Subject: Camera aircraft for our regional fire and rescue stations

Dear design office,

We are preparing a public tender for a folding camera quadcopter. Two-person crews will use it to look over fires, floods and search areas. One type will serve all stations, at about 2,000 aircraft a year, so arms and spares must fit any aircraft without matching.

Open, it should be of the 680 mm class, measured diagonally from rotor to rotor. Ready to fly, with its battery but without the camera, it may weigh 2.1 kg. It carries our 0.3 kg camera and gimbal at the nose and must hover with them for at least 15 minutes. The gimbal is fixed by M2.5 screws in two rows 19 mm apart and draws up to 1.5 A at 12 V. It needs 150 mm of height between its mounting face and the ground.

In the vehicle, the folded aircraft goes into a compartment of 560 x 270 x 120 mm with its battery in place. The landing gear and the camera may travel beside it. With both removed, it must still stand on a flat bench without resting on its battery.

Crews work outdoors in dry weather, in dust and strong sun, often with gloves. No arm may fold in flight, even when its joint has worn slack. A crew must be able to change a broken arm at the station without soldering.

Our chargers are for 22.2 V lithium packs. We need satellite positioning, an autopilot that lands the aircraft when the battery runs low, telemetry at 915 MHz and live video at 5.8 GHz.

Please propose a design.

Kind regards,
Equipment procurement, Regional Fire and Rescue Authority

---

**What the aircraft has to lift and survive**

I take 1.9 kg for the aircraft and 2.2 kg with the camera. Hover then needs 2.2 × 9.81 / 4 = 5.4 N a rotor. For gusts and climbing I want about three times that, so the arms are designed for 18 N each. For landing I take 2 g on one skid: 2.2 × 9.81 × 2 / 2 legs = 22 N a leg.

**Getting 680 mm into 560 mm**

The propellers are 381 mm long, so the folded length depends on where the hubs end up. If the nose arms folded forward, their blades would reach 528 mm ahead of the datum, and the tail plate stands 178 mm behind it: 706 mm, too long. So the nose arms fold back and the tail arms fold forward.

All four arms now lie beside the body, and on each side their axes are only 25 mm apart. The motors are 44.5 mm across and cannot sit abreast. Arms of 195 mm at the nose and 218 mm at the tail put the folded motors 126 mm apart lengthwise. Folded, the aircraft measures 507 x 245 mm over blades and ears, and 112 mm to the top of the satellite receiver. The nose arms lie outside and open first. Folded, their blades reach about 3 mm under the tail blades, with over 5 mm of height between them, so the nose propellers are fitted first.

**Rotors and battery**

With 15 inch propellers I estimate 9 A for the rotors in hover; camera, video and electronics take up to 24 W, or about 1 A more. Using 80% of a 3.3 Ah pack gives 3.3 × 0.8 / 10 × 60 = 16 minutes. Ideal hover power rises as the diameter falls, so 12 inch propellers would need about 11 A, or 12 A in all, and give 13 minutes, which is too short.

The 370 rpm/V motors give 9.55 / 370 = 0.026 N m an ampere. Hover takes 9 × 22.2 / 4 = 50 W a motor, so at 3,500 rpm at most 0.14 N m, against 0.35 N m continuous; full thrust takes up to 0.55 N m at 22 A. The propeller sits directly on the 4 mm shaft, which runs in two ball bearings.

On the roof, a 52 mm wide pack would foul the folded tail motors, which reach in to 25 mm from the centreline. It therefore hangs under the belly, 34.5 mm above the bench. Pad, pack, guard and strap take 2 + 23 + 1 + 2 = 28 mm, and the straps' lapped ends 2 mm more, so only a flat pack will do. With the belly 6 mm lower, the lapped ends would touch the bench.

**Two plates and a closed waist**

Two 1.5 mm plates, 21 mm apart, hold the 16 mm arm tubes between them and shelter the electronics. Plates and arm tubes are phenolic laminate. Carbon laminate would be several times stiffer, but it conducts, and here a live board, battery leads and three radios sit close to the plates. I choose insulation and radio transparency, and pay in flex.

The waist is 66 mm wide, so that the folded tail motor plates stop on the top plate's edge. Two plates on posts alone twist easily, and with the propeller hands as set that twist adds to yaw, which could then overshoot. Four upright webs close the waist into a box. I expect them to take away most of the twist, which must be tested; the test must also show that yaw does not overshoot. Their tenons are bonded below and pressed in above, so the roof still comes off.

**Arms that stay open**

A loose locking pin would be simple, but gloved crews would lose it. Instead each tube snaps into two acetal clips, whose 14.2 mm mouths spread 0.9 mm a side. Acetal keeps its spring when damp.

At 18 N the tail arm loads its outer clip with 18 × 218 / 47 = 83.5 N and its pivot with 65.5 N. A solid shoulder beside each upper jaw passes the clip's load to the top plate, so the jaws do not bend. The tube sees 18 × 171 / 166 mm³ = 19 MPa, against roughly 80 MPa by handbook for phenolic tube in bending; fatigue has still to be tested.

The propeller hands are set so that every motor's reaction, 0.55 N m at most, presses its arm against its open stop. With the opposite hands it would push the arm towards folding, with only the clips to hold it. The motors' phases are connected, and the autopilot's yaw mixing is set, to match these hands. I estimate that the clips alone hold 1.1 N m. A disc spring under each pivot nut presses the joint with 330 N when new and follows the nylon sleeve as it creeps. Its friction, about 0.58 N m by estimate, holds a folded arm when new, whose weight gives about 0.35 N m with the aircraft on its side; how much creep leaves is to be measured.

**Legs that come off**

Upright legs under the waist would stand only 56 mm apart. Leaning them 25° gives a track of 228 mm and 195 mm under the camera's mounting face. The legs are 6 mm carbon tubes; at the socket's mouth a hard landing gives 22 N × 70 mm / 17 mm³ = 91 MPa, against 500 MPa or more for such tube.

The lean makes the legs splay. With both skids loaded alike, a flat tie between left and right sockets takes this as a pull of 22 × 86 / 21.7 = 87 N, which would otherwise bend the bottom plate. On one skid the opposite leg does not pull back: the tie only shares the 22 × 86 = 1,892 N mm between the two sockets, and the plate still bends. Its stress there must be calculated before release. One pinch screw holds each leg. Without legs, the aircraft stands on the sockets' flat heels and the two camera cheeks.

**How the pieces are made at 2,000 a year**

- Plates, webs, cheeks and ties are routed from sheet, which suits flat pieces with many holes. Inside corners keep the cutter's 0.8 mm radius, so the mortises are dog-boned.
- Clips, sleeves, clamps, sockets and tees are needed 8,000 to 32,000 times a year and are moulded, with draft. All but the acetal clips are glass-filled nylon.
- Posts and propeller caps are turned. Arm tubes are sawn and drilled in a jig.
- Motors, propellers, speed controllers, radios, autopilot, leg tubes and fasteners are bought.

**Power and leads**

Full throttle draws 4 × 22 + 2 = 90 A. The pack gives 35 × 3.3 = 115.5 A, and the XT90 plug takes exactly 90 A, for short bursts only. How long its heat allows them is not shown yet, and must set a time limit on full throttle. The battery leads are 10 AWG, the branches 16 AWG and the motor phases 18 AWG. The phases run inside the arm tubes, with a slack loop at each pivot and a keyed plug at an open edge of the plates. The camera has its own 12 V, 2 A regulator, which also feeds the video transmitter.

**Building and mending it**

The bottom plate is fitted out first: belly units, clips, posts, sockets, then the boards and their leads. Webs and cheeks follow, then the roof. The finished arms go in next, tail arms first; the satellite receiver, deck, aerials, propellers and battery follow, and the legs come last. An arm comes out again with one pivot screw and one plug. The autopilot's sockets are reached by removing the deck, but changing the autopilot or a speed controller means lifting the roof.

**Check against the brief**

- 680 mm class: met, 680 mm on the diagonal.
- Mass of 2.1 kg: 1.9 kg by estimate; to be confirmed by weighing with all leads.
- Camera: met; two slots 19 mm apart, and 12 V at 2 A for a need of about 1.7 A with video. The nose rotors then carry about 54% of the weight.
- 15 minutes: 16 by estimate, with hardly any margin; to be tested.
- 150 mm under the camera: met, 195 mm.
- Compartment: met, 507 x 245 x 112 mm in 560 x 270 x 120 mm.
- Standing without legs: met as drawn; under the straps' lapped ends 34.5 - 28 - 2 = 4.5 mm are left for a sagging plate or a swollen pack. Whether that is enough in use is to be tested.
- Arms stay open with a slack joint: to be tested. The motors' reaction presses each arm against its stop, and the clips hold it there.
- Arm change without soldering: met, one pivot screw and one plug. Arms and spares that fit any aircraft: tolerances to be worked out, then tested on made parts.
- Dry outdoor use: dust, sun and handling with gloves to be tested; the open motors are not meant for rain.
- 22.2 V, positioning and radio bands: met by the bought units. Landing on low battery: to be tested.
- 2,000 a year: the processes suit it; not costed.

The main weakness is flex. With laminate of about 7 GPa, a tail arm's tip rises about 4 mm at full thrust. With 0.15 kg at its end, the arm swings at about 27 Hz, below the 58 Hz of the rotors in hover, so they pass through it on starting. Their idle speed in flight must be set well above 27 × 60 = 1,620 rpm, and this needs a vibration test. The motor circuit has no fuse, because a blown one would drop the aircraft; only pulling the battery plug isolates it. A short circuit there stays an open hazard: the buyer must be asked whether crews can unplug the pack for transport.

design.py (build123d, millimetres) builds the pieces and their assembly, and ends with product, the parts list, where each made piece names the folder of its shop programs. Its other words: bodies: what moves as one, the first standing still; joins: how the copies of a body hold; joints: a tree, each at 0 in the pose drawn; stops: copies that meet at the end of a range; followers: pushed along until they touch; cables: drawn only; order: each copy with the way it comes from, and how far; show: about six seconds of the product at work; beside: lies by the product; limbs: a latch, tab or flap that bends as part of its piece; yearly: how many are made in a year; spec: the ratings, loads, sizes and flows of such a product; drives: what moves each axis; tools: tool points with their payload; balances: it walks, flies, swims or balances. Part 1 of 3:

FILE: design.py
import math
from functools import cache

from build123d import *


# ---- Levels
PLATE_T = 1.5
GAP = 21  # between the main plates
BELLY_Z = 34.5  # underside of the bottom plate, above the bench without skids
FLOOR_Z = BELLY_Z + PLATE_T
AXIS_Z = FLOOR_Z + GAP / 2
ROOF_Z = FLOOR_Z + GAP
TOP_Z = ROOF_Z + PLATE_T
CLEAR_M25, CLEAR_M3 = 2.7, 3.2
DRAFT = 1

# ---- Folding arms: pivot on the right side, heading when open and when folded, pivot to rotor
NOSE = dict(pivot=(72, -143), open=-33, folded=90, length=195)
TAIL = dict(pivot=(47, 144), open=23, folded=-90, length=218)
TUBE_D, TUBE_WALL, TUBE_START = 16, 1, 10
CROSS_X = 22  # cross screw through sleeve and tube
GUARD_D, GUARD_L = 4, 15  # smooth tube that keeps the motor leads off its thread
LEAD_X, LEAD_D = 15, 8  # motor leads drop into the tube this far inboard of the rotor

# ---- Main plates
WAIST = 33
EAR_END, EAR_BACK, EAR_JAW = 51, 24.5, 15.5  # along and across the open arm
SHOULDER = (84, -103.5)
FLARE_Y = 92
NOSE_Y, TAIL_Y = -162, 172
NOTCH = (49, -156)
TAIL_BUMP = [(20, TAIL_Y), (12, 178)]
NOSE_RECESS = [(9, NOSE_Y + 1.5), (12, NOSE_Y)]
TONGUE = [(14.5, -181), (18, NOSE_Y)]
TONGUE_SLOT_X, TONGUE_SLOT_Y, TONGUE_SLOT_L, TONGUE_EYE_Y, SLOT_W = 9.5, -154, 28, -174, 3
CHEVRON_Y, CHEVRON_PITCH, CHEVRON_HALF, CHEVRON_SWEEP, CHEVRON_DEPTH = 166, 16, 19, 11.5, 6.5
LOUVRE = [(7, 12), (18, 0), (18, -17), (7, -5)]
LOUVRE_YS = (66, -79)
NOSE_EYE = [(16.5, -146), (36, -146), (17.5, -134.5)]
NOSE_SLOT = (-144, 19, 6)
BELLY_EYE = [(17, -146), (36, -146), (30, -132), (17, -132)]
PEEP_X, PEEP_L, PEEP_W = 16, 17, 11  # window over each root sleeve
VENT_Y, VENT_R, VENT_SLOT = -121, 9.5, (6, 2.4)
HATCH = (30, 70)  # over all the autopilot's sockets, under the deck
CENTRE_Y = -12.5
CUT_R = 0.8  # inside corners left by the router
TENON_L, MORTISE_W = 7, 1.6
TENON_BOND, TENON_PRESS = 0.1, 0.05  # tenons are bonded with play in the bottom plate and pressed into the top plate, which so comes off

# ---- Spine webs, which close the waist into a box against twist and racking
WEB_X, WEB_ENDS = 28.5, (5, 85)  # inner face; ends, fore or aft of the centre posts
WEB_VENTS, WEB_VENT_D, WEB_ARCH_H = (20, 34, 48), 10, 10

# ---- Posts, deck, GPS mast
POST_D, POST_TAP, POST_DRILL, POST_EDGE = 5, 6, 8, 0.3
FRAME_POSTS = [(54, -152), (43, 168)]
CENTRE_POSTS = [(28, CENTRE_Y), (28, 108)]
DECK_POST_L, DECK_HOLES, DECK_HALF, DECK_END, DECK_LOBE = 10, (43, 90), 21, 42, 4
DECK_PANE = [(4, 13), (17, 13), (17, 33), (4, 25)]
DECK_GABLE = [(0, 28), (15, 38), (-15, 38)]
DECK_Z = TOP_Z + DECK_POST_L
MAST_L, MAST_X, PLATFORM_D = 38, 19, 46
PLATFORM_Z = TOP_Z + MAST_L
PUCK_D, PUCK_WALL, PUCK_BASE_H, PUCK_COVER_H, PUCK_FLAT_R = 55, 1.5, 5, 7, 16
PUCK_OVAL, PUCK_RELIEF, PUCK_LEAD_D = (14, 12.5), 0.3, 3.4
PUCK_SEAM, PUCK_GROOVE = [(13, -25), (17.5, 0), (9, 27)], 0.8
PUCK_RIB_RS, PUCK_RIB_W, PUCK_LAMP_Y, PUCK_LAMP_D = (15.5, 18, 20.5), 20, 9.5, 2
GNSS_BOARD, GNSS_Z = (32, 32, 1.2), 3

# ---- Camera cheeks
CHEEK_X, CHEEK_FRONT, CHEEK_BACK, CHEEK_HEEL = NOTCH[0], -186, -154, -140
CHEEK_WAIST, CHEEK_WAIST_Z = -158, 21
TENON_Y = -147
CHEEK_SLOT_Y, CHEEK_SLOT_PITCH, CHEEK_SLOT_Z, CHEEK_SLOT_L = -171, 7.2, 29, 38
CHEEK_NICKS = (22, 43)

# ---- Arm clip
CLIP_XS, CLIP_T = (36, 47), 9
CLIP_SCREW_YS = (-11, -20)
CLIP_MOUTH, CLIP_LIP, CLIP_TIP, CLIP_ROOT = 14.2, 3, 5.5, -7.5
CLIP_JAW_ZS, CLIP_JAW_T = (10.35, 9.7, 8.9), 3  # a jaw's back at its root, over the tube and at its tip; its root's thickness
CLIP_SLIT = 1  # frees the jaws from the seat and the shoulder
CLIP_SHOULDER_T, CLIP_SHOULDER_PLAY = 2.5, 0.05  # solid from the tube to the top plate, beside the upper jaw
CLIP_SLOT_END, CLIP_SLOT_H = -13, 8
INSERT_D, INSERT_L, INSERT_HOLE_L = 3.5, 4, 5.2

# ---- Root sleeve and pivot
WASHER_D, WASHER_T = 9, 0.8  # under the belly
DISC_D, DISC_T, DISC_FREE, DISC_FITTED = 8, 0.5, 0.7, 0.55  # disc spring under the pivot nut
SLEEVE_H = GAP - 0.1  # it slides in between the plates, and the pivot nut draws them on to it
SLEEVE_L, SLEEVE_HALF, SLEEVE_FLAT, SLEEVE_NOSE_R = 29, 10.3, 4.5, 4  # between the plates
SLEEVE_SEAT, SLEEVE_SEAT_D, SLEEVE_SLIT, SLEEVE_PLAY = 10, 6.6, 1.6, 0.2
PIVOT_BORE, PIVOT_LEAD_IN = 3.1, 0.6
CUP_D, CUP_H, CUP_BORE, CUP_FLOOR, CUP_EDGE = 9, 2.5, 6, 1, 1.2

# ---- Motor mount
CLAMP_X, CLAMP_T, CLAMP_HALF, CLAMP_SCREW_Y, CLAMP_SPLIT = 24.5, 8, 14, 10.5, 0.6
NUT_POCKET_AF, NUT_POCKET_H = 5.2, 6.5
MOUNT_L, MOUNT_T = 2 * CLAMP_X + CLAMP_T, 2
MOTOR_Z = GAP / 2 + MOUNT_T  # above the tube's axis

# ---- Outrunner 4010: four M3 on a 25 mm circle below, M3 on a 12 mm circle and a 4 mm shaft above
MOTOR_D, MOTOR_H, MOTOR_PCD, MOTOR_BASE_H = 44.5, 25, 25, 4
BELL_Z, BELL_RIM_Z, BELL_HUB_Z, SEAT_D, SPOKES = 4.5, 18, 19.5, 18, 6
STATOR_D, STACK, STACK_Z, SLOTS, POLES = 39, 10, 6.5, 18, 24
SHAFT_D, STUD, PROP_PCD = 4, 7, 12
BEARING_D, BEARING_W, BEARING_ZS, TOWER_D = 9, 4, (1.5, 15), 12  # 684ZZ

# ---- Propeller 15 x 5.5 inch. Rows: radius, leading edge, trailing edge, blade angle, rise of the chord, thickness
HUB_D, HUB_H, CAMBER = 19, 4.6, 0.03
BLADE_EDGE = 0.9
BLADE = [
    (3, 8.4, -8.4, 0, 0, 4.0), (13, 8.3, -8.3, 0, 0, 4.0), (24, 8.2, -8.2, 4, 0, 3.9), (36, 10, -10, 13, 0.1, 3.6),
    (50, 14.5, -14, 19, 0.4, 3.2), (64, 17, -15.5, 19, 0.7, 2.9), (80, 17, -15, 15.5, 1, 2.6), (100, 16.3, -14.2, 12.5, 1.3, 2.3),
    (120, 15.5, -13, 10.5, 1.5, 2.1), (140, 14.3, -11.4, 9, 1.7, 1.9), (158, 12.8, -9.8, 8, 1.8, 1.7), (172, 11, -8.4, 7.4, 1.9, 1.5),
    (182, 9, -7.3, 7, 1.9, 1.4), (187.5, 6.6, -6.7, 6.8, 1.8, 1.3), (190.5, 3.5, -6.3, 6.7, 1.7, 1.25)]
CAP_D, CAP_T, CAP_EDGE, CAP_BORE, CAP_SINK, CAP_SPARE_PCD, CAP_SPARE_SINK = 21, 3, 0.6, 4.1, 6.72, 15, 4.4

# ---- Skids
STRUT_D, STRUT_REACH, STRUT_PITCH = 6, 200, 210
SKID_D, SKID_L, ROD_WALL, ROD_EDGE, BOND = 8, 330, 1, 0.5, 0.2
TEE_D, TEE_W, TEE_L, TEE_MOUTH_D, TEE_NECK_L, TEE_FLOOR = 14, 10, 22, 8.6, 6, 6
FOOT_D, FOOT_L, FOOT_BORE, FOOT_EDGE, FOOT_RIBS, FOOT_GROOVE = 22, 63, 7.6, 1.5, 4, (2, 1.5)
SOCKET_X, SOCKET_SCREW_Y = CENTRE_POSTS[1][0], 8  # sockets under the belly
SOCKET_YS = (CENTRE_POSTS[1][1] - SOCKET_SCREW_Y, CENTRE_POSTS[1][1] - SOCKET_SCREW_Y - STRUT_PITCH)
SOCKET_LEAN, SOCKET_D, SOCKET_L, SOCKET_DEPTH, SOCKET_FLANGE = 25, 10, 36.6, 33.6, (9, 23, 4)
SOCKET_HEEL, SOCKET_TOE = 7, 9  # the flange's reach inboard and outboard
SOCKET_PLAY, SOCKET_LEAD_IN = 0.1, 0.8
PINCH_OFFSET, PINCH_AT, PINCH_W, PINCH_D, PINCH_SLIT, PINCH_SLIT_L, PINCH_POCKET = 6.5, 31.6, 10, 8.6, 1.4, 18, 1.5
WAVE_T = 0.5  # wave washer under the pinch screw, pressed flat
FORK_OFFSET, FORK_AT, FORK_W, FORK_D, FORK_SLIT = 9.5, 19.5, 7, 8.6, 1.7  # inboard on each socket, for the tie between left and right

# ---- Electrics
PAD, BLOCK, PAD_R, PACK_PAD_R = (20, 12, 2), (20, 12, 4), 1.5, 5
PACK, PACK_Y, PACK_PAD = (52, 180, 23), sum(SOCKET_YS) / 2, (40, 120, 2)  # the pad keeps the pack under the screw heads
PACK_Z = BELLY_Z - PACK_PAD[2] - PACK[2]
PACK_GUARD_T, PACK_GUARD_END, PACK_GUARD_PLAY = 1, 36, 0.75  # its ends stop on the two socket ties
STRAP_W, STRAP_T, STRAP_AT = 15, 2, 65.5  # fore and aft of the centre posts
STRAP_YS = (CENTRE_Y - STRAP_AT, CENTRE_Y + STRAP_AT)
ESC, ESC_X = (22, 45, 8), 12.5
PILOT, PILOT_WAIST, PILOT_SOCKETS, PILOT_ROWS = (50, 82, 15.5), 42.5, (14, 9), 7
RECEIVER, RECEIVER_AT = (20, 36, 9), (60, -119.5)
RADIO, RADIO_AT = (20, 34, 8), (-60, -120.5)
SMA_D, SMA_PITCH, SMA_L = 6.35, 0.706, 8  # SMA jack, 1/4-36
AERIAL_D, AERIAL_TIP_D, AERIAL_KNUCKLE, AERIAL_TONGUE = 9, 6, 20, 4
RECEIVER_WHIP, RADIO_WHIP = 65, 90  # from the knuckle: a half wave at 2.4 GHz, a quarter wave at 915 MHz
ENCODER, ENCODER_AT = (20, 20, 5), (9, -128)
REGULATOR, REGULATOR_AT = (16, 24, 6), (-10, -128)
OVERLAY, OVERLAY_AT = (18, 44, 6), (-9, -118)
VIDEO, VIDEO_AT, VIDEO_STUB = (20, 30, 7), (-90, -143), (8, 16)
OUTLET, OUTLET_AT = (10, 16, 7), (-43, -142)
LAMP, LAMP_AT = (20, 18, 4), (88, -135)
SPLITTER, SPLITTER_AT = (10, 30, 5), (11, -120)
BUZZER_D, BUZZER_H = 28, 6
BUTTON, BUTTON_D = (43, -127), 7
BOARD, BOARD_R, BOARD_Y, BOARD_HOLES, BOARD_LIFT = (44, 46, 1.6), 2, 110, (36, 38), 5
BOARD_Z = FLOOR_Z + BOARD_LIFT
SHIELD, SHIELD_R = (46, 52, 0.5), 3  # clear film under the two chevrons that lie over the board
FEED_X, FEED_Y, FEED_HOLE = 7.5, 17.5, 3.6  # battery leads, in the board's coordinates
GROMMET_Y, GROMMET_HOLE, GROMMET_BORE, GROMMET_D, GROMMET_FLANGE = BOARD_Y + FEED_Y, 10, 7, 13, 1.5
LEAD_SLEEVE = (7, LEAD_D + 0.2, 7)
OUT_XS, OUT_YS, OUT_HOLE = (12.5, 18.5), (3, 10), 2.2  # plus and minus of the tail and nose speed controllers
AUX_Y = 19  # the board's outlet for the payload
# Plug and socket: the plug's body, its nose, the socket's length, pin pitch, pin diameter, poles
XT90 = dict(body=(21, 11, 10), nose=(18, 10, 8), socket=21, pitch=11, pin=4.5, poles=2)
MR30 = dict(body=(13.6, 9, 5.3), nose=(11.6, 6, 3.9), socket=16, pitch=3.5, pin=2, poles=3)
XT90_X = -51  # the two bodies meet here, under the left tail ear
MR30_NOSE, MR30_TAIL = (41, SOCKET_YS[1], -90), (29, 145, 0)  # where they meet, by an open edge of the plates, and their turn
TIE_X, TIE_W, TIE_T = -35, 2.5, 1
UNIT_Z, HUNG_Z = FLOOR_Z + PAD[2], BELLY_Z - PAD[2]  # units on their pads, between the plates and under the belly
ESC_Z = FLOOR_Z + BLOCK[2]  # the straps pass under the speed controllers
XT90_Z = BELLY_Z - 2 * BLOCK[2] - XT90["body"][2] / 2

# Hand 1 turns counter-clockwise from above. Each motor's reaction presses its open arm against the stop
ARMS = {
    "nose left": dict(NOSE, side=-1, now=89.8, blade=88.7, hand=-1),
    "nose right": dict(NOSE, side=1, now=90.6, blade=92.1, hand=1),
    "tail left": dict(TAIL, side=-1, now=-90, blade=86.3, hand=1),
    "tail right": dict(TAIL, side=1, now=-90, blade=93.7, hand=-1),
}
SKID_POSES = [((340, -7, FOOT_D / 2), -2.8, 0, -2.29), ((316, 14.5, 20.46), -2.9, -2.08, -3.91)]  # place, yaw, pitch, roll

UP = (Align.CENTER, Align.CENTER, Align.MIN)
DOWN = (Align.CENTER, Align.CENTER, Align.MAX)
FLIP = Rot(180, 0, 0)


def both(points):
    """Points of the right side and their mirror images."""
    return [(s * x, y) for x, y in points for s in (1, -1)]


def on_arm(arm, heading, along, across=0):
    """A point beside a right-hand arm at that heading; across counts toward the side it folds to."""
    a, way = math.radians(heading), math.copysign(1, arm["folded"])
    x, y = arm["pivot"]
    return x + along * math.cos(a) - way * across * math.sin(a), y + along * math.sin(a) + way * across * math.cos(a)


def rounded(corners, radius=CUT_R):
    """A polygon of (x, y) or (x, y, radius) with every corner rounded."""
    with BuildSketch(mode=Mode.PRIVATE) as shape:
        Polygon(*[c[:2] for c in corners], align=None)
        for c in corners:
            fillet(shape.vertices().sort_by_distance((c[0], c[1], 0))[0], c[2] if len(c) > 2 else radius)
    face = shape.sketch.face()
    return face if face.normal_at().Z > 0 else -face


def mirrored(corners):
    return [(-c[0], *c[1:]) for c in reversed(corners)]


def shifted(corners, y, way=1):
    return [(c[0], y + way * c[1], *c[2:]) for c in corners]


# ======== Routed plates
CLIP_HOLES = both([on_arm(arm, arm["open"], x, y) for arm in (NOSE, TAIL) for x in CLIP_XS for y in CLIP_SCREW_YS])
POST_HOLES = both(FRAME_POSTS + CENTRE_POSTS)
PIVOT_HOLES = both([NOSE["pivot"], TAIL["pivot"]])
DECK_POSTS = both([(DECK_HOLES[0] / 2, CENTRE_Y + s * DECK_HOLES[1] / 2) for s in (1, -1)])
MAST_POSTS = both([(MAST_X, VENT_Y)])
SOCKET_BOLTS = both([(SOCKET_X, SOCKET_YS[0] - SOCKET_SCREW_Y)] + [(SOCKET_X, SOCKET_YS[1] + s * SOCKET_SCREW_Y) for s in (1, -1)])
BOARD_POSTS = both([(BOARD_HOLES[0] / 2, BOARD_Y + s * BOARD_HOLES[1] / 2) for s in (1, -1)])
WEB_TENONS = (WEB_ENDS[0] + TENON_L / 2, WEB_ENDS[1] - TENON_L / 2)
MORTISES = both([(CHEEK_X, TENON_Y)] + [(WEB_X + PLATE_T / 2, CENTRE_Y + s * y) for s in (1, -1) for y in WEB_TENONS])


def mortise(length):
    """Dog-boned, so that the tenon's ends bear flat"""
    with BuildSketch(mode=Mode.PRIVATE) as slot:
        Rectangle(MORTISE_W, length)
        with GridLocations(0, length - 2 * CUT_R, 1, 2):
            SlotCenterToCenter(MORTISE_W, 2 * CUT_R)
    return slot.sketch


def main_plate_sketch(nose, chevrons, mortise_length):
    """What the two main plates share: ears, waist, chevrons, mortises and screw holes."""
    slot = mortise(mortise_length)
    flank = [
        (NOTCH[0] - 6, NOSE_Y, 3), (*NOTCH, 2.5), (*on_arm(NOSE, NOSE["open"], -4, -EAR_BACK), 10),
        (*on_arm(NOSE, NOSE["open"], EAR_END, -EAR_BACK), 5), (*on_arm(NOSE, NOSE["open"], EAR_END, EAR_JAW), 4),
        (*SHOULDER, 3), (WAIST, SHOULDER[1], 2), (WAIST, FLARE_Y, 10),
        (*on_arm(TAIL, TAIL["open"], EAR_END, EAR_JAW), 4), (*on_arm(TAIL, TAIL["open"], EAR_END, -EAR_BACK), 5),
        (on_arm(TAIL, TAIL["open"], 14.5, -EAR_BACK)[0], TAIL_Y, 10), *[(*p, 4) for p in TAIL_BUMP]]
    chevron = [(0, 0, 2), (CHEVRON_HALF, -CHEVRON_SWEEP + 1), (CHEVRON_HALF - 0.7, -CHEVRON_SWEEP - 0.8), (0, -CHEVRON_DEPTH, 2)]
    with BuildSketch(mode=Mode.PRIVATE) as plate:
        add(rounded(nose + flank + mirrored(nose + flank)))
        for k in range(chevrons):
            add(rounded(shifted(chevron + mirrored(chevron[1:3]), CHEVRON_Y - k * CHEVRON_PITCH)), mode=Mode.SUBTRACT)
        with Locations(*MORTISES):
            add(slot, mode=Mode.SUBTRACT)
        with Locations(*CLIP_HOLES, *POST_HOLES):
            Circle(CLEAR_M25 / 2, mode=Mode.SUBTRACT)
        with Locations(*PIVOT_HOLES):
            Circle(CLEAR_M3 / 2, mode=Mode.SUBTRACT)
    return plate.sketch


def make_top_plate():
    shared = main_plate_sketch([(*p, 1) for p in NOSE_RECESS], 4, TENON_L - TENON_PRESS)
    with BuildPart() as plate:
        with BuildSketch():
            add(shared)
            for window in [shifted(LOUVRE, y) for y in LOUVRE_YS] + [NOSE_EYE]:
                add([rounded(window), rounded(mirrored(window))], mode=Mode.SUBTRACT)
            with Locations((0, NOSE_SLOT[0])):
                RectangleRounded(*NOSE_SLOT[1:], 1, mode=Mode.SUBTRACT)
            with Locations((0, CENTRE_Y)):
                RectangleRounded(*HATCH, 4, mode=Mode.SUBTRACT)
            with Locations(*both([on_arm(arm, arm["folded"], PEEP_X) for arm in (NOSE, TAIL)])):
                RectangleRounded(PEEP_W, PEEP_L, 3.5, mode=Mode.SUBTRACT)
            with Locations((0, VENT_Y)):  # the buzzer's grille
                Circle(CLEAR_M25 / 2, mode=Mode.SUBTRACT)
                with PolarLocations(VENT_R, 8):
                    SlotOverall(*VENT_SLOT, mode=Mode.SUBTRACT)
            with Locations(*DECK_POSTS, *MAST_POSTS, *SOCKET_BOLTS[:2]):
                Circle(CLEAR_M25 / 2, mode=Mode.SUBTRACT)
        extrude(amount=PLATE_T)
    return plate.part


def make_bottom_plate():
    shared = main_plate_sketch([(*TONGUE[0], 4), (*TONGUE[1], 2)], 2, TENON_L + TENON_BOND)
    with BuildPart() as plate:
        with BuildSketch():
            add(shared)
            add([rounded(BELLY_EYE, 1.5), rounded(mirrored(BELLY_EYE), 1.5)], mode=Mode.SUBTRACT)
            with Locations(*both([(TONGUE_SLOT_X, TONGUE_SLOT_Y)])):
                SlotOverall(TONGUE_SLOT_L, SLOT_W, rotation=90, mode=Mode.SUBTRACT)
            with Locations((0, TONGUE_EYE_Y)):
                SlotOverall(3 * SLOT_W, SLOT_W, mode=Mode.SUBTRACT)
            with Locations(*both([(FEED_X, GROMMET_Y)])):
                Circle(GROMMET_HOLE / 2, mode=Mode.SUBTRACT)
            with Locations((TIE_X, GROMMET_Y)):
                with GridLocations(0, XT90["body"][0] + TIE_T, 1, 2):
                    SlotCenterToCenter(TIE_W + 0.5, 2 * TIE_T, mode=Mode.SUBTRACT)
            with Locations(BUTTON):
                Circle(BUTTON_D / 2 + 0.1, mode=Mode.SUBTRACT)
            with Locations(*SOCKET_BOLTS, *BOARD_POSTS):
                Circle(CLEAR_M25 / 2, mode=Mode.SUBTRACT)
        extrude(amount=PLATE_T)
    return plate.part


def make_deck():
    x, y = DECK_HOLES[0] / 2, DECK_HOLES[1] / 2
    corner = [(DECK_HALF, y - 10, 6), (x + DECK_LOBE, y - 4, 4), (x + DECK_LOBE, y + DECK_LOBE, 3.9), (x - 4, y + DECK_LOBE, 4), (x - 10, DECK_END, 6)]
    side = shifted(corner, 0, -1)[::-1] + corner
    with BuildPart() as deck:
        with BuildSketch():
            add(rounded(side + mirrored(side)))
            for way in (1, -1):
                for window in (DECK_PANE, mirrored(DECK_PANE), DECK_GABLE):
                    add(rounded(shifted(window, 0, way), 1), mode=Mode.SUBTRACT)
            with GridLocations(*DECK_HOLES, 2, 2):
                Circle(CLEAR_M25 / 2, mode=Mode.SUBTRACT)
        extrude(amount=PLATE_T)
    return deck.part


def make_gps_platform():
    with BuildPart() as platform:
        with BuildSketch():
            Circle(PLATFORM_D / 2)
            with PolarLocations(MAST_X, 2):
                Circle(CLEAR_M25 / 2, mode=Mode.SUBTRACT)
        extrude(amount=PLATE_T)
    return platform.part


def make_camera_cheek():
    """Lies flat; its x and y are the aircraft's y and z. Its slots take a camera's bracket, and it is the nose's foot without skids."""
    a, b = TENON_Y - TENON_L / 2, TENON_Y + TENON_L / 2
    outline = [(CHEEK_FRONT, 0, 2), (CHEEK_BACK, 0, 2), (CHEEK_BACK, CHEEK_WAIST_Z - 2, 2), (CHEEK_WAIST, CHEEK_WAIST_Z + 1, 2), (CHEEK_WAIST, FLOOR_Z), (CHEEK_HEEL, FLOOR_Z), (CHEEK_HEEL, ROOF_Z), (CHEEK_FRONT, ROOF_Z, 2)]
    with BuildPart() as cheek:
        with BuildSketch():
            add(rounded(outline))
            with Locations((TENON_Y, AXIS_Z)):
                RectangleRounded(TENON_L, GAP + 2 * PLATE_T, 0.3)
            with Locations(*[(y, z) for y in (a - CUT_R, b + CUT_R) for z in (FLOOR_Z, ROOF_Z)]):  # reliefs at the tenons' roots
                Circle(CUT_R, mode=Mode.SUBTRACT)
            with Locations(*[(CHEEK_FRONT - 1, z) for z in CHEEK_NICKS]):
                Circle(2.2, mode=Mode.SUBTRACT)
            with Locations((CHEEK_SLOT_Y, CHEEK_SLOT_Z)):
                with GridLocations(CHEEK_SLOT_PITCH, 0, 3, 1):
                    SlotOverall(CHEEK_SLOT_L, CLEAR_M3, rotation=90, mode=Mode.SUBTRACT)
        extrude(amount=PLATE_T)
    return cheek.part


def make_spine_web():
    """Lies flat; its x runs from the centre post along the body and its y is up. A battery strap passes through its arch"""
    near, far = WEB_ENDS
    arch = [(STRAP_AT + s * (STRAP_W / 2 + 1), y, r) for s, y, r in ((-1, -GAP, 1), (1, -GAP, 1), (1, WEB_ARCH_H - GAP / 2, 4), (-1, WEB_ARCH_H - GAP / 2, 4))]
    with BuildPart() as web:
        with BuildSketch():
            with Locations(((near + far) / 2, 0)):
                Rectangle(far - near, GAP)
            with Locations(*[(x, 0) for x in WEB_TENONS]):
                RectangleRounded(TENON_L, GAP + 2 * PLATE_T, 0.3)
            with Locations(*[(x, s * GAP / 2) for x in (near + TENON_L + CUT_R, far - TENON_L - CUT_R) for s in (1, -1)]):  # reliefs at the tenons' roots
                Circle(CUT_R, mode=Mode.SUBTRACT)
            with Locations(*[(x, 0) for x in WEB_VENTS]):
                Circle(WEB_VENT_D / 2, mode=Mode.SUBTRACT)
            add(rounded(arch), mode=Mode.SUBTRACT)
        extrude(amount=PLATE_T)
    return web.part


def make_socket_tie():
    """Joins the left and the right socket, so that the legs' splay pulls on it and does not bend the bottom plate"""
    half = SOCKET_X + FORK.origin.X
    with BuildPart() as tie:
        with BuildSketch():
            SlotCenterToCenter(2 * half, FORK_D)
            with PolarLocations(half, 2):
                Circle(CLEAR_M25 / 2, mode=Mode.SUBTRACT)
        extrude(amount=PLATE_T)
    return tie.part


def make_battery_guard():
    """Taped under the soft pack and held with it by the straps"""
    end = (STRUT_PITCH - PLATE_T) / 2 - PACK_GUARD_PLAY
    corner = [(PACK[0] / 2, PACK[1] / 2, 5), (PACK_GUARD_END / 2, end, 3)]
    side = shifted(corner, 0, -1)[::-1] + corner
    with BuildPart() as guard:
        with BuildSketch():
            add(rounded(side + mirrored(side)))
        extrude(amount=PACK_GUARD_T)
    return guard.part


def make_motor_plate():
    with BuildPart() as plate:
        with BuildSketch():
            RectangleRounded(MOUNT_L, 2 * CLAMP_HALF, 3)
            Circle(BEARING_D / 2, mode=Mode.SUBTRACT)
            with PolarLocations(LEAD_X, 2):
                Circle(LEAD_D / 2, mode=Mode.SUBTRACT)
            with PolarLocations(MOTOR_PCD / 2, 4, 45):  # the motor's 25 mm bolt circle
                Circle(CLEAR_M3 / 2, mode=Mode.SUBTRACT)
            with GridLocations(2 * CLAMP_X, 2 * CLAMP_SCREW_Y, 2, 2):
                Circle(CLEAR_M25 / 2, mode=Mode.SUBTRACT)
        extrude(amount=MOUNT_T)
    return plate.part


# ======== Tubes, along x
def tube(d, wall, start, end):
    with BuildPart(mode=Mode.PRIVATE) as length:
        with BuildSketch(Plane.YZ.offset(start)):
            Circle(d / 2)
            Circle(d / 2 - wall, mode=Mode.SUBTRACT)
        extrude(amount=end - start)
    return length.part


def arm_tube(arm):
    stock = tube(TUBE_D, TUBE_WALL, TUBE_START, arm["length"] + MOUNT_L / 2)
    with BuildPart() as part:
        add(stock)
        with Locations((CROSS_X, 0, 0)):
            Cylinder(GUARD_D / 2, 2 * TUBE_D, rotation=(90, 0, 0), mode=Mode.SUBTRACT)
        with Locations((arm["length"] - LEAD_X, 0, 0)):
            Cylinder(LEAD_D / 2, TUBE_D, align=UP, mode=Mode.SUBTRACT)
    return part.part


def make_nose_tube():
    return arm_tube(NOSE)


def make_tail_tube():
    return arm_tube(TAIL)


def make_strut():
    stock = tube(STRUT_D, ROD_WALL, -STRUT_REACH, -TEE_FLOOR)
    with BuildPart() as strut:
        add(stock)
        chamfer(strut.edges().filter_by(GeomType.CIRCLE).group_by(SortBy.RADIUS)[-1], ROD_EDGE)
    return strut.part


def make_skid_tube():
    return tube(SKID_D, ROD_WALL, -SKID_L / 2, SKID_L / 2)


# ======== Turned pieces
def post(length):
    """A round post, tapped M2.5 from both ends, or right through if it is short."""
    with BuildPart() as part:
        Cylinder(POST_D / 2, length, align=UP)
        chamfer(part.edges().filter_by(GeomType.CIRCLE), POST_EDGE)
        if length < 2 * POST_DRILL:
            Cylinder(1.25, length, align=UP, mode=Mode.SUBTRACT)
        else:
            with Locations(Pos(0, 0, 0), Pos(0, 0, length) * FLIP):
                Cylinder(1.25, POST_TAP, align=UP, mode=Mode.SUBTRACT)
                Cylinder(1.025, POST_DRILL, align=UP, mode=Mode.SUBTRACT)
    return part.part


def make_frame_post():
    return post(GAP)


def make_centre_post():
    return post(GAP)


def make_deck_post():
    return post(DECK_POST_L)


def make_gps_post():
    return post(MAST_L)


def make_cup_washer():
    with BuildPart() as cup:
        Cylinder(CUP_D / 2, CUP_H, align=UP)
        fillet(cup.edges().group_by(Axis.Z)[-1], CUP_EDGE)
        with Locations((0, 0, CUP_H)):
            CounterBoreHole(CLEAR_M3 / 2, CUP_BORE / 2, CUP_H - CUP_FLOOR)
    return cup.part


def make_propeller_cap():
    with BuildPart() as cap:
        Cylinder(CAP_D / 2, CAP_T, align=UP)
        chamfer(cap.edges().group_by(Axis.Z)[-1], CAP_EDGE)
        with Locations((0, 0, CAP_T)):
            Hole(CAP_BORE / 2)
            with PolarLocations(PROP_PCD / 2, 2):
                CounterSinkHole(CLEAR_M3 / 2, CAP_SINK / 2, counter_sink_angle=90)
            with PolarLocations(CAP_SPARE_PCD / 2, 2, 90):  # for propellers with 15 mm hole spacing
                CounterSinkHole(CLEAR_M3 / 2, CAP_SPARE_SINK / 2, counter_sink_angle=90)
    return cap.part


def make_foam_foot():
    width, depth = FOOT_GROOVE
    with BuildPart() as foot:
        Cylinder(FOOT_D / 2, FOOT_L, align=UP)
        chamfer(foot.edges().filter_by(GeomType.CIRCLE), FOOT_EDGE)
        with BuildSketch(Plane.XZ):
            with Locations(*[(FOOT_D / 2, k * FOOT_L / FOOT_RIBS) for k in range(1, FOOT_RIBS)]):
                Rectangle(2 * depth, width)
        revolve(axis=Axis.Z, mode=Mode.SUBTRACT)
        Cylinder(FOOT_BORE / 2, FOOT_L, align=UP, mode=Mode.SUBTRACT)
    return foot.part


# ======== Moulded pieces
def clip_cores():
    """From one seat of the clip: the holes for the inserts, and the coring between them and down the web"""
    with BuildPart(mode=Mode.PRIVATE) as cores:
        with Locations(*[(0, y, GAP / 2) for y in CLIP_SCREW_YS]):
            Cylinder(INSERT_D / 2, INSERT_HOLE_L, align=DOWN)
        with BuildSketch(Plane.XY.offset(GAP / 2)):
            with Locations((0, sum(CLIP_SCREW_YS) / 2)):
                RectangleRounded(CLIP_T - 3, 2.4, 0.8)
        extrude(amount=-INSERT_HOLE_L + 0.4, taper=DRAFT)
        with BuildSketch(Plane.XY.offset(GAP / 2 - INSERT_HOLE_L)):
            with Locations((0, CLIP_SCREW_YS[0] + 0.4)):
                Circle(1.15)
        extrude(amount=INSERT_HOLE_L - GAP / 2, taper=DRAFT)
    return cores.part


CLIP_HORN_Z = CLIP_JAW_ZS[0] - CLIP_JAW_T - CLIP_SLIT  # where the seat ends, under the slit
CLIP_SHOULDER_X = CLIP_T / 2 - CLIP_SHOULDER_T


def make_arm_clip():
    """The tube lies along x and snaps in from +y. The jaws are tapered leaves, clear of the plates; their lips stay 0.3 spread,
    and press the tube into the seat and up against the shoulder, which passes the rotor's thrust to the top plate."""
    r, back, high = TUBE_D / 2, CLIP_SCREW_YS[1] - CLIP_T / 2 - 1, GAP / 2 + 0.2
    lip, horn = (CLIP_LIP, CLIP_MOUTH / 2), (-math.sqrt(r ** 2 - CLIP_HORN_Z ** 2), CLIP_HORN_Z)
    slot, cores, heel = (CLIP_SLOT_END - CLIP_SLOT_H / 2, CLIP_SLOT_H / 2), clip_cores(), CLIP_ROOT - 1.2
    under = r + CLIP_SHOULDER_PLAY
    with BuildPart() as clip:
        with BuildSketch(Plane.YZ):
            with BuildLine():
                Polyline(slot, (back, slot[1]), (back, high), (heel, high), *zip((CLIP_ROOT, 0, CLIP_TIP), CLIP_JAW_ZS), (CLIP_TIP, r + 0.3), (lip[0] + 0.4, lip[1]), lip)
                RadiusArc(lip, (0, r), -r)
                Line((0, r), (CLIP_ROOT, horn[1] + CLIP_SLIT))
                ThreePointArc((CLIP_ROOT, horn[1] + CLIP_SLIT), (CLIP_ROOT - CLIP_SLIT / 2, horn[1] + CLIP_SLIT / 2), (CLIP_ROOT, horn[1]))
                Line((CLIP_ROOT, horn[1]), horn)
                mirror(about=Plane.XZ)
                ThreePointArc(horn, (-r, 0), (horn[0], -horn[1]))
                ThreePointArc(slot, (CLIP_SLOT_END, 0), (slot[0], -slot[1]))
            make_face()
        extrude(amount=CLIP_T / 2, both=True, taper=DRAFT / 2)
        with Locations((CLIP_SHOULDER_X - CLIP_SLIT, CLIP_ROOT, horn[1] + CLIP_SLIT / 4)):
            Box(CLIP_T, TUBE_D, r, align=(Align.MIN, Align.MIN, Align.MIN), mode=Mode.SUBTRACT)
        with BuildSketch(Plane.YZ.offset(CLIP_SHOULDER_X)):
            Polygon((heel, r / 2), (0, r / 2), (0, under), (CLIP_LIP, under), (CLIP_TIP, under + 1), (CLIP_TIP, high), (heel, high), align=None)
            Circle(under, mode=Mode.SUBTRACT)
        extrude(amount=CLIP_SHOULDER_T)
        with BuildSketch(Plane.XY.offset(-GAP / 2)):
            with Locations((0, CLIP_SCREW_YS[1])):
                Circle(CLIP_T / 2 + 0.1)
                Rectangle(CLIP_T + 0.2, 2 * TUBE_D, align=(Align.CENTER, Align.MIN))
        extrude(amount=GAP, mode=Mode.INTERSECT)
        add([cores, cores.mirror(Plane.XY)], mode=Mode.SUBTRACT)
    return clip.part


def sleeve_room():
    """The tube's socket, the two slits and the lead ways on each side of the pivot's web."""
    bore = TUBE_D / 2 - TUBE_WALL
    with BuildPart(mode=Mode.PRIVATE) as room:
        with BuildSketch(Plane.YZ.offset(TUBE_START)):
            Circle(bore)
        extrude(amount=-TUBE_START - SLEEVE_NOSE_R - 1, taper=DRAFT / 2)
        with BuildSketch(Plane.XY.offset(-TUBE_D / 2)):
            add(rounded([(SLEEVE_NOSE_R, -SLEEVE_NOSE_R + 0.3, 3), (SLEEVE_NOSE_R, SLEEVE_NOSE_R - 0.3, 3), (-TUBE_START, SLEEVE_NOSE_R + 0.1), (-TUBE_START, -SLEEVE_NOSE_R - 0.1)]))
        extrude(amount=TUBE_D, mode=Mode.SUBTRACT)
        with BuildSketch(Plane.YZ.offset(TUBE_START)):
            Circle((TUBE_D + SLEEVE_PLAY) / 2)
        extrude(amount=SLEEVE_L - TUBE_START)
        with BuildSketch(Plane.YZ.offset(SLEEVE_L)):
            Circle((TUBE_D + SLEEVE_PLAY) / 2 + 0.5)
        extrude(amount=-0.5, taper=45)
        with Locations((SLEEVE_L, 0, 0)):
            Box(SLEEVE_L - TUBE_START - 1, SLEEVE_SLIT, SLEEVE_H, align=(Align.MAX, Align.CENTER, Align.CENTER))
    return room.part


def make_root_sleeve():
    """Turns on the pivot screw at its origin and runs on the two plates, between which its sloped flanks lead it;
    the cross screw draws its slit socket shut on the tube."""
    room, half = sleeve_room(), SLEEVE_HALF - 0.1
    quarter = [(SLEEVE_HALF, 0), (half, SLEEVE_FLAT), (SLEEVE_FLAT, SLEEVE_H / 2)]
    side = shifted(quarter[1:], 0, -1)[::-1] + quarter
    with BuildPart() as sleeve:
        with BuildSketch(Plane.YZ.offset(SLEEVE_L)):
            Polygon(*side, *mirrored(side), align=None)
        extrude(amount=SLEEVE_L + 2 * SLEEVE_NOSE_R, dir=(-1, 0, 0))
        with BuildSketch():
            nose = [(-SLEEVE_NOSE_R - 0.3, -SLEEVE_NOSE_R + 1, 3), (TUBE_START + 1, -SLEEVE_HALF - 1, 1), (SLEEVE_L + 2, -SLEEVE_HALF - 1, 1)]
            add(rounded(nose + shifted(nose, 0, -1)[::-1]))
        extrude(amount=GAP / 2, both=True, taper=DRAFT, mode=Mode.INTERSECT)
        with Locations(*[Plane((CROSS_X, s * SLEEVE_SEAT, 0), z_dir=(0, s, 0)) for s in (1, -1)]):
            Cylinder(SLEEVE_SEAT_D / 2, 1, align=UP, mode=Mode.SUBTRACT)
            Cylinder(CLEAR_M25 / 2, SLEEVE_SEAT, align=DOWN, mode=Mode.SUBTRACT)
        add(room, mode=Mode.SUBTRACT)
        with Locations(Pos(0, 0, SLEEVE_H / 2), FLIP * Pos(0, 0, SLEEVE_H / 2)):
            CounterSinkHole(PIVOT_BORE / 2, PIVOT_BORE / 2 + PIVOT_LEAD_IN, SLEEVE_H / 2 + 1, counter_sink_angle=90)
    return sleeve.part


def make_clamp_half():
    """The upper half, about the tube's axis x; the lower one is the same turned over and holds the nuts."""
    with BuildPart() as half:
        with BuildSketch(Plane.XY.offset(GAP / 2)):
            RectangleRounded(CLAMP_T, 2 * CLAMP_HALF, 1)
        extrude(amount=-(GAP - CLAMP_SPLIT) / 2, taper=DRAFT / 2)
        Cylinder(TUBE_D / 2, 2 * CLAMP_T, rotation=(0, 90, 0), mode=Mode.SUBTRACT)
        with BuildSketch(Plane.XY.offset(GAP / 2)):
            with GridLocations(0, 2 * CLAMP_SCREW_Y, 1, 2):
                RegularPolygon(NUT_POCKET_AF / 2, 6, major_radius=False)
        extrude(amount=-NUT_POCKET_H, taper=DRAFT / 2, mode=Mode.SUBTRACT)
        with GridLocations(0, 2 * CLAMP_SCREW_Y, 1, 2):
            Cylinder(CLEAR_M25 / 2, GAP, mode=Mode.SUBTRACT)
    return half.part


def make_skid_tee():
    """The skid tube passes along y; the strut is bonded into the socket that points to -x."""
    with BuildPart() as tee:
        with BuildSketch():
            add(rounded([(0, -TEE_W / 2, 0.01), (TEE_D / 2 - 0.2, -TEE_W / 2, 1.5), (TEE_D / 2, 0, 20), (TEE_D / 2 - 0.2, TEE_W / 2, 1.5), (0, TEE_W / 2, 0.01)]))
        revolve(axis=Axis.Y)
        with BuildSketch(Plane.YZ.offset(-TEE_L)):
            Circle(TEE_MOUTH_D / 2)
        extrude(amount=TEE_NECK_L)
        with BuildSketch(Plane.YZ.offset(TEE_NECK_L - TEE_L)):
            Circle(TEE_MOUTH_D / 2)
        with BuildSketch(Plane.YZ.offset(-1)):
            Ellipse(TEE_W / 2 - 0.4, TEE_D / 2 - 0.5, rotation=0)
        loft()
        Cylinder((SKID_D + BOND) / 2, 2 * TEE_W, rotation=(90, 0, 0), mode=Mode.SUBTRACT)
        with BuildSketch(Plane.YZ.offset(-TEE_L)):
            Circle((STRUT_D + BOND) / 2)
        extrude(amount=TEE_L - TEE_FLOOR, mode=Mode.SUBTRACT)
    return tee.part


SOCKET_AXIS = Plane((0, 0, 0), x_dir=(math.cos(math.radians(SOCKET_LEAN)), 0, math.sin(math.radians(SOCKET_LEAN))),
                    z_dir=(math.sin(math.radians(SOCKET_LEAN)), 0, -math.cos(math.radians(SOCKET_LEAN))))
PINCH = Plane(SOCKET_AXIS.from_local_coords((PINCH_OFFSET, 0, PINCH_AT)), x_dir=(1, 0, 0), z_dir=(0, 1, 0))
FORK = Plane(SOCKET_AXIS.from_local_coords((-FORK_OFFSET, 0, FORK_AT)), x_dir=SOCKET_AXIS.x_dir, z_dir=(0, 1, 0))


def socket_room():
    """The strut's bore with its lead-in, the slit that the pinch screw closes, and the fork's slit."""
    bore = (STRUT_D + SOCKET_PLAY) / 2
    with BuildPart(mode=Mode.PRIVATE) as room:
        with Locations(SOCKET_AXIS.offset(SOCKET_L + 1)):
            Cylinder(bore, SOCKET_DEPTH + 1, align=DOWN)
            Box(PINCH_OFFSET + PINCH_D, PINCH_SLIT, PINCH_SLIT_L, align=(Align.MIN, Align.CENTER, Align.MAX))
        with Locations(SOCKET_AXIS.offset(SOCKET_L)):
            Cone(bore, bore + SOCKET_LEAD_IN, SOCKET_LEAD_IN, align=DOWN)
        with Locations(SOCKET_AXIS * Pos(-SOCKET_D / 2, 0, FORK_AT - FORK_D / 2 - 1)):
            Box(FORK_OFFSET + 1, FORK_SLIT, SOCKET_L - FORK_AT + FORK_D, align=(Align.MAX, Align.CENTER, Align.MIN))
    return room.part


def make_strut_socket():
    """Hangs under the belly and leans out to +x. Without skids the tail stands on its flat heel"""
    room, (wide, long, thick) = socket_room(), SOCKET_FLANGE
    with BuildPart() as socket:
        with BuildSketch(SOCKET_AXIS.offset(-SOCKET_D / 2)):
            Circle(SOCKET_D / 2)
        extrude(amount=SOCKET_L + SOCKET_D / 2)
        with BuildSketch(PINCH):
            Circle(PINCH_D / 2)
        extrude(amount=PINCH_W / 2, both=True, taper=DRAFT)
        with BuildSketch(FORK):
            Circle(FORK_D / 2)
            Rectangle(FORK_OFFSET, FORK_D, align=(Align.MIN, Align.CENTER))
        extrude(amount=FORK_W / 2, both=True, taper=DRAFT)
        Box(4 * SOCKET_L, long, BELLY_Z, align=DOWN, mode=Mode.INTERSECT)
        with BuildSketch():
            Polygon((SOCKET_TOE, 0), (wide / 2, long / 2), (-wide / 2, long / 2), (-SOCKET_HEEL, 0), (-wide / 2, -long / 2), (wide / 2, -long / 2), align=None)
        extrude(amount=thick, dir=(0, 0, -1))
        add(room, mode=Mode.SUBTRACT)
        with BuildSketch(PINCH.offset(PINCH_POCKET - PINCH_W / 2)):  # keeps the nut from turning
            RegularPolygon(NUT_POCKET_AF / 2, 6, major_radius=False)
        extrude(amount=-SOCKET_D / 2, taper=-DRAFT, mode=Mode.SUBTRACT)
        with Locations(PINCH, FORK):
            Cylinder(CLEAR_M25 / 2, PINCH_W, mode=Mode.SUBTRACT)
        with GridLocations(0, 2 * SOCKET_SCREW_Y, 1, 2):
            Cylinder(CLEAR_M25 / 2, thick, align=DOWN, mode=Mode.SUBTRACT)
    return socket.part


# ======== The GPS puck and the propellers, bought units
def dome(r, h, flat):
    """A flat-topped dome."""
    with BuildPart(mode=Mode.PRIVATE) as solid:
        with BuildSketch(Plane.XZ):
            with BuildLine():
                Polyline((flat, h), (0, h), (0, 0), (r, 0))
                Bezier((r, 0), (r - 0.2, 0.7 * h), (r - 3, 0.95 * h), (flat, h))
            make_face()
        revolve(axis=Axis.Z)
    return solid.part


def make_gps_cover():
    r = PUCK_D / 2
    outer, inner = dome(r, PUCK_COVER_H, PUCK_FLAT_R), dome(r - PUCK_WALL, PUCK_COVER_H - PUCK_WALL, PUCK_FLAT_R)
    under_seams = dome(r - PUCK_RELIEF, PUCK_COVER_H - PUCK_RELIEF, PUCK_FLAT_R)
    with BuildPart(mode=Mode.PRIVATE) as seams:
        with BuildSketch(Plane.XY.offset(0.5)):
            for radius in sorted(PUCK_RIB_RS, reverse=True):  # ribs across the back, between the two seams
                Circle(radius + PUCK_GROOVE / 2)
                Circle(radius - PUCK_GROOVE / 2, mode=Mode.SUBTRACT)
            Rectangle(PUCK_RIB_W, r, align=(Align.CENTER, Align.MIN), mode=Mode.INTERSECT)
            for seam in (PUCK_SEAM, mirrored(PUCK_SEAM)):
                SlotArc(Edge.make_three_point_arc(*seam), PUCK_GROOVE)
        extrude(amount=PUCK_COVER_H)
        add(under_seams, mode=Mode.SUBTRACT)
    with BuildPart() as cover:
        add(outer)
        add(inner, mode=Mode.SUBTRACT)
        add(seams.part, mode=Mode.SUBTRACT)
        with BuildSketch(Plane.XY.offset(PUCK_COVER_H)):
            Ellipse(*PUCK_OVAL)
        extrude(amount=-PUCK_RELIEF, mode=Mode.SUBTRACT)
        with Locations((0, PUCK_LAMP_Y, PUCK_COVER_H)):  # the window of the lamp that shows a fix
            Cylinder(PUCK_LAMP_D / 2, 3 * PUCK_RELIEF, align=DOWN, mode=Mode.SUBTRACT)
    return cover.part


def gps_notch():
    with BuildPart(mode=Mode.PRIVATE) as notch:
        with BuildSketch(Plane.XZ.offset(5 - PUCK_D / 2)):
            with Locations((0, PUCK_BASE_H)):
                SlotOverall(2 * PUCK_LEAD_D, PUCK_LEAD_D, rotation=90)
        extrude(amount=-6)
    return notch.part


def make_gps_base():
    """A dish whose lip centres the cover; the lead leaves through the notch at +y."""
    r, w, h, notch = PUCK_D / 2, PUCK_WALL, PUCK_BASE_H, gps_notch()
    with BuildPart() as base:
        with BuildSketch(Plane.XZ):
            Polygon((0, 0), (r - 3, 0), (r - 0.3, 2.5), (r, h), (r - w - 0.1, h), (r - w - 0.4, h + 1), (r - w - 1.3, h + 1), (r - w - 1.4, 2.5), (r - 4, w), (0, w), align=None)
        revolve(axis=Axis.Z)
        with BuildSketch(Plane.XY.offset(w)):
            with GridLocations(GNSS_BOARD[0] - 6, GNSS_BOARD[1] - 6, 2, 2):  # the receiver board's seats
                Circle(1.2)
        extrude(amount=GNSS_Z - w, taper=DRAFT)
        add(notch, mode=Mode.SUBTRACT)
    return base.part


def blade_point(row, u, skin=0):
    """A point at the fraction u of a row's chord: on the mean line, or on the upper (1) or lower (-1) skin."""
    r, lead, trail, angle, rise, thick = row
    y, airfoil = lead + u * (trail - lead), min(1, max(0, r - BLADE[1][0]) / 30)
    mean = HUB_H / 2 + rise + (y - (lead + trail) / 2) * math.tan(math.radians(angle)) + airfoil * CAMBER * (lead - trail) * 4 * u * (1 - u)
    fat = math.sin(math.pi * min(1, max(0, u)) ** (1 - 0.3 * airfoil)) ** (0.6 + 0.3 * airfoil) if 0 < u < 1 else 0
    return Vector(r, y, mean + skin * (BLADE_EDGE + (thick - BLADE_EDGE) * fat) / 2)


CHORD = [0, 0.07, 0.2, 0.35, 0.5, 0.65, 0.8, 0.93, 1]


@cache
def blade():
    sections = []
    for row in BLADE:
        upper, lower = ([blade_point(row, u, skin) for u in CHORD] for skin in (1, -1))
        sections.append(Wire([Edge.make_spline(upper, parameters=CHORD), Edge.make_line(upper[-1], lower[-1]),
                              Edge.make_spline(lower[::-1], parameters=CHORD), Edge.make_line(lower[0], upper[0])]))
    return Solid.make_loft(sections)


def propeller(hand):
    one = blade() if hand > 0 else blade().mirror(Plane.XZ)
    with BuildPart() as prop:
        Cylinder(HUB_D / 2, HUB_H, align=UP)
        with PolarLocations(0, 2):
            add(one)
        Cylinder(CAP_BORE / 2, HUB_H, align=UP, mode=Mode.SUBTRACT)  # 4 mm shaft, two M3 screws 12 mm apart
        with PolarLocations(PROP_PCD / 2, 2):
            Cylinder(CLEAR_M3 / 2, HUB_H, align=UP, mode=Mode.SUBTRACT)
    return prop.part


def make_propeller_ccw():
    return propeller(1)


def make_propeller_cw():
    return propeller(-1)


# ======== Die-cut pads and the distribution board
def slab(size, radius):
    with BuildPart(mode=Mode.PRIVATE) as part:
        with BuildSketch():
            RectangleRounded(size[0], size[1], radius)
        extrude(amount=size[2])
    return part.part


def make_foam_pad():
    return slab(PAD, PAD_R)


def make_foam_block():
    return slab(BLOCK, PAD_R)


def make_board_shield():
    return slab(SHIELD, SHIELD_R)


def make_battery_pad():
    return slab(PACK_PAD, PACK_PAD_R)


def make_power_board():
    with BuildPart() as board:
        with BuildSketch():
            RectangleRounded(BOARD[0], BOARD[1], BOARD_R)
            with GridLocations(*BOARD_HOLES, 2, 2):
                Circle(CLEAR_M25 / 2, mode=Mode.SUBTRACT)
            with Locations(*both([(FEED_X, FEED_Y)])):
                Circle(FEED_HOLE / 2, mode=Mode.SUBTRACT)
            with Locations(*both([(x, y) for x in OUT_XS for y in OUT_YS])):
                Circle(OUT_HOLE / 2, mode=Mode.SUBTRACT)
        extrude(amount=BOARD[2])
    return board.part


# ======== The outrunner, a bought unit
def make_motor_base():
    r = MOTOR_D / 2
    with BuildPart() as base:
        with BuildSketch(Plane.XZ):
            Polygon((0, 0), (r - 5, 0), (r, MOTOR_BASE_H - 1), (r, MOTOR_BASE_H), (TOWER_D / 2, MOTOR_BASE_H), (TOWER_D / 2, BELL_HUB_Z - 0.5), (0, BELL_HUB_Z - 0.5), align=None)
        revolve(axis=Axis.Z)
        with PolarLocations(LEAD_X, 4):
            Cylinder(LEAD_D / 2, MOTOR_BASE_H, align=UP, mode=Mode.SUBTRACT)
        with PolarLocations(MOTOR_PCD / 2, 4, 45):
            Cylinder(1.5, MOTOR_BASE_H, align=UP, mode=Mode.SUBTRACT)
        Cylinder(BEARING_D / 2 - 1, MOTOR_H, align=UP, mode=Mode.SUBTRACT)
        Cylinder(BEARING_D / 2, BEARING_ZS[0] + BEARING_W, align=UP, mode=Mode.SUBTRACT)
        with Locations((0, 0, BEARING_ZS[1])):
            Cylinder(BEARING_D / 2, BEARING_W, align=UP, mode=Mode.SUBTRACT)
    return base.part


def make_motor_stator():
    with BuildPart() as core:
        with BuildSketch(Plane.XY.offset(STACK_Z)):
            Circle(STATOR_D / 2)
            Circle(STATOR_D / 2 - 1, mode=Mode.SUBTRACT)
            with PolarLocations(STATOR_D / 2, SLOTS, 180 / SLOTS):
                Rectangle(4, 1.2, mode=Mode.SUBTRACT)
            with PolarLocations(STATOR_D / 4, SLOTS):
                Rectangle(STATOR_D / 2 - 1, 1.6)
            Circle(10.5)
            Circle(TOWER_D / 2, mode=Mode.SUBTRACT)
        extrude(amount=STACK)
    return core.part


def make_motor_windings():
    inner, outer, low = 11, STATOR_D / 2 - 1.4, STACK_Z - 1.6
    with BuildPart(mode=Mode.PRIVATE) as coil:
        with BuildSketch(Plane.YZ.offset(inner)):
            SlotOverall(STACK + 2.6, 3.4, rotation=90)
        with BuildSketch(Plane.YZ.offset(outer)):
            SlotOverall(STACK + 4, 5.6, rotation=90)
        loft()
        Box(STATOR_D, 1.6, STACK, mode=Mode.SUBTRACT)
    with BuildPart() as windings:
        with Locations((0, 0, STACK_Z + STACK / 2)):
            with PolarLocations(0, SLOTS):
                add(coil.part)
        with BuildSketch(Plane.XY.offset(low)):  # the phases' cross-overs
            Circle(outer - 1)
            Circle(outer - 3, mode=Mode.SUBTRACT)
        extrude(amount=1)
    return windings.part

def make_motor_bearing():
    with BuildPart() as bearing:
        Cylinder(BEARING_D / 2, BEARING_W, align=UP)
        Cylinder(SHAFT_D / 2 + 0.02, BEARING_W, align=UP, mode=Mode.SUBTRACT)
        with BuildSketch(Plane.XZ):
            with Locations((3.3, 0), (3.3, BEARING_W)):  # shields
                Rectangle(1, 0.4)
        revolve(axis=Axis.Z, mode=Mode.SUBTRACT)
    return bearing.part


def make_motor_magnet_ring():
    with BuildPart() as ring:
        with BuildSketch(Plane.XY.offset(BELL_Z)):
            Circle(MOTOR_D / 2)
            Circle(MOTOR_D / 2 - 1, mode=Mode.SUBTRACT)
        extrude(amount=BELL_RIM_Z - BELL_Z)
        with Locations((0, 0, STACK_Z)):
            with PolarLocations(STATOR_D / 2 + 0.25, POLES):
                Box(1.8, 4, STACK, align=(Align.MIN, Align.CENTER, Align.MIN))
    return ring.part


def make_motor_bell():
    r, seat = MOTOR_D / 2, SEAT_D / 2
    with BuildPart() as bell:
        with BuildSketch(Plane.XZ):
            Polygon((SHAFT_D / 2, BELL_HUB_Z), (seat, BELL_HUB_Z), (seat + 1, BELL_HUB_Z + 1.2), (r - 2, BELL_RIM_Z + 1.2), (r - 1.5, BELL_RIM_Z), (r, BELL_RIM_Z), (r, BELL_RIM_Z + 1.5),
                    (r - 1.2, BELL_RIM_Z + 2.7), (seat + 0.5, MOTOR_H - 2.5), (seat, MOTOR_H), (SHAFT_D / 2, MOTOR_H), align=None)
        revolve(axis=Axis.Z)
        with BuildSketch(Plane.XY.offset(BELL_RIM_Z)):
            with PolarLocations(0, SPOKES, 180 / SPOKES):  # windows, which show the copper
                add(rounded([(seat + 1.8, -2.8), (r - 3.6, -7.3), (r - 2.2, 0, 10), (r - 3.6, 7.3), (seat + 1.8, 2.8)], 1.2))
            with PolarLocations((seat + r) / 2, SPOKES):  # each spoke is slit
                SlotOverall(8, 1.4)
        extrude(amount=MOTOR_H, mode=Mode.SUBTRACT)
        with PolarLocations(PROP_PCD / 2, 2):
            Cylinder(1.5, MOTOR_H, align=UP, mode=Mode.SUBTRACT)
    return bell.part


def make_motor_shaft():
    with BuildPart() as shaft:
        Cylinder(SHAFT_D / 2, MOTOR_H + STUD, align=UP)
        chamfer(shaft.edges().filter_by(GeomType.CIRCLE), 0.3)
        with BuildSketch(Plane.XY.offset(BEARING_ZS[0] - 0.05)):
            Circle(SHAFT_D)
            Circle(1.6, mode=Mode.SUBTRACT)
        extrude(amount=-0.65, mode=Mode.SUBTRACT)
    return shaft.part


def make_motor_circlip():
    with BuildPart() as clip:
        with BuildSketch(Plane.XY.offset(BEARING_ZS[0] - 0.65)):
            Circle(3.5)
            Circle(1.6, mode=Mode.SUBTRACT)
            Rectangle(4, 2.7, align=(Align.MIN, Align.CENTER), mode=Mode.SUBTRACT)
        extrude(amount=0.6)
    return clip.part


# ======== Other bought units
def sleeved(size, edge):
    """A board in shrink sleeve, or a small case."""
    with BuildPart() as unit:
        Box(*size, align=UP)
        fillet(unit.edges(), edge)
    return unit.part


def make_battery():
    return sleeved(PACK, 3)


def make_speed_controller():
    return sleeved(ESC, 2)


def radio_case(size):
    """A cased radio with its aerial's SMA jack toward +y."""
    case = sleeved(size, 1)
    with BuildPart() as radio:
        add(case)
        with Locations((0, size[1] / 2, size[2] / 2)):
            Cylinder(SMA_D / 2, SMA_L, rotation=(-90, 0, 0), align=UP)
    return radio.part


def make_receiver():
    return radio_case(RECEIVER)


def make_telemetry_radio():
    return radio_case(RADIO)


def aerial_foot():
    """Along z from the radio's case: the SMA nut, and the fork of the knuckle, whose axis is x."""
    with BuildPart() as foot:
        with BuildSketch(Plane.YZ):
            with Locations((0, AERIAL_KNUCKLE)):
                Circle(AERIAL_D / 2)
                Rectangle(AERIAL_D + 1, AERIAL_KNUCKLE - 1, align=(Align.CENTER, Align.MAX))
        extrude(amount=AERIAL_D, both=True)
        Cylinder(AERIAL_D / 2, 2 * AERIAL_KNUCKLE, align=UP, mode=Mode.INTERSECT)
        Cylinder(SMA_D / 2, SMA_L + 1, align=UP, mode=Mode.SUBTRACT)
        with Locations((0, 0, AERIAL_KNUCKLE)):
            Box(AERIAL_TONGUE, 2 * AERIAL_D, AERIAL_D + 1, mode=Mode.SUBTRACT)
    return foot.part


def aerial_whip(length):
    """Along z from the knuckle."""
    with BuildPart() as whip:
        with Locations((0, 0, AERIAL_D / 2 + 1)):
            Cone(AERIAL_D / 2, AERIAL_TIP_D / 2, length - AERIAL_D / 2 - 1, align=UP)
        fillet(whip.edges().group_by(Axis.Z)[-1], 2)
        with BuildSketch(Plane.YZ):
            SlotCenterPoint((0, AERIAL_D / 4), (0, 0), AERIAL_D - 2)
        extrude(amount=AERIAL_TONGUE / 2, both=True)
    return whip.part


def make_video_transmitter():
    case = sleeved(VIDEO, 1)
    with BuildPart() as transmitter:
        add(case)
        with Locations((0, -VIDEO[1] / 4, VIDEO[2])):  # stub aerial, over a quarter wave at 5.8 GHz
            Cylinder(VIDEO_STUB[0] / 2, VIDEO_STUB[1], align=UP)
        fillet(transmitter.edges().group_by(Axis.Z)[-1], 2)
    return transmitter.part


def make_payload_regulator():
    return sleeved(REGULATOR, 1)


def make_payload_socket():
    with BuildPart() as outlet:
        Box(*OUTLET, align=UP)
        with Locations((0, 0, OUTLET[2])):  # JST XH, four poles, with its two keyways
            Box(4.2, 10.8, 5, align=DOWN, mode=Mode.SUBTRACT)
            with Locations((2.1, 0, 0)):
                with GridLocations(0, 7.5, 1, 2):
                    Box(1.6, 1, 4, align=DOWN, mode=Mode.SUBTRACT)
    return outlet.part


def make_pulse_encoder():
    return sleeved(ENCODER, 1)


def make_overlay_board():
    return sleeved(OVERLAY, 1)


def make_bus_splitter():
    with BuildPart() as splitter:
        Box(*SPLITTER, align=UP)
        with Locations((0, 0, SPLITTER[2])):
            with GridLocations(0, SPLITTER[1] / 5, 1, 5):  # keyed sockets
                Box(6, 3, 3, align=DOWN, mode=Mode.SUBTRACT)
    return splitter.part


def make_status_light():
    with BuildPart() as light:
        Box(*LAMP, align=UP)
        with Locations((0, 0, LAMP[2])):
            Cylinder(2.5, 1.5, align=UP)
        with Locations((LAMP[0] / 2, 0, LAMP[2] / 2)):  # micro-USB socket, 6.9 x 1.85
            Box(5, 6.9, 1.85, align=(Align.MAX, Align.CENTER, Align.CENTER), mode=Mode.SUBTRACT)
    return light.part


def make_autopilot():
    w, l, h = PILOT
    side = [(w / 2, -l / 2, 4), (w / 2, -l / 4, 10), (PILOT_WAIST / 2, 0, 40), (w / 2, l / 4, 10), (w / 2, l / 2, 4)]
    with BuildPart() as pilot:
        with BuildSketch():
            add(rounded(side + mirrored(side)))
        extrude(amount=h)
        chamfer(pilot.edges().group_by(Axis.Z)[-1], 1)
        with Locations((0, 0, h)):
            with GridLocations(*PILOT_SOCKETS, 2, PILOT_ROWS):  # keyed sockets
                Box(10, 3.5, 3, align=DOWN, mode=Mode.SUBTRACT)
    return pilot.part


def make_gnss_module():
    with BuildPart() as module:
        Box(*GNSS_BOARD, align=UP)
        with Locations((0, 0, GNSS_BOARD[2])):  # ceramic patch aerial
            Box(25, 25, 4, align=UP)
    return module.part


def make_buzzer():
    with BuildPart() as buzzer:
        Cylinder(BUZZER_D / 2, BUZZER_H, align=DOWN)
        Cylinder(BUZZER_D / 2 - 1.5, 1.5, align=DOWN, mode=Mode.SUBTRACT)
    return buzzer.part


def make_arming_button():
    with BuildPart() as button:
        with Locations((0, 0, -PLATE_T)):
            Cylinder(4.75, 11, align=DOWN)
            Cylinder(BUTTON_D / 2, 4.5, align=UP)
            Cylinder(2, 8, align=UP)
    return button.part


def make_button_nut():
    with BuildPart() as nut:
        with BuildSketch():
            RegularPolygon(5, 6, major_radius=False)
            Circle(BUTTON_D / 2, mode=Mode.SUBTRACT)
        extrude(amount=2)
    return nut.part


def plug_key(size, play):
    """The outline of a plug's nose: two cut corners key it."""
    w, h = (size[0] - play) / 2, (size[2] - play) / 2
    return [(w, -h), (w, h), (h / 2 - w, h), (-w, h / 2), (-w, -h / 2), (h / 2 - w, -h)]
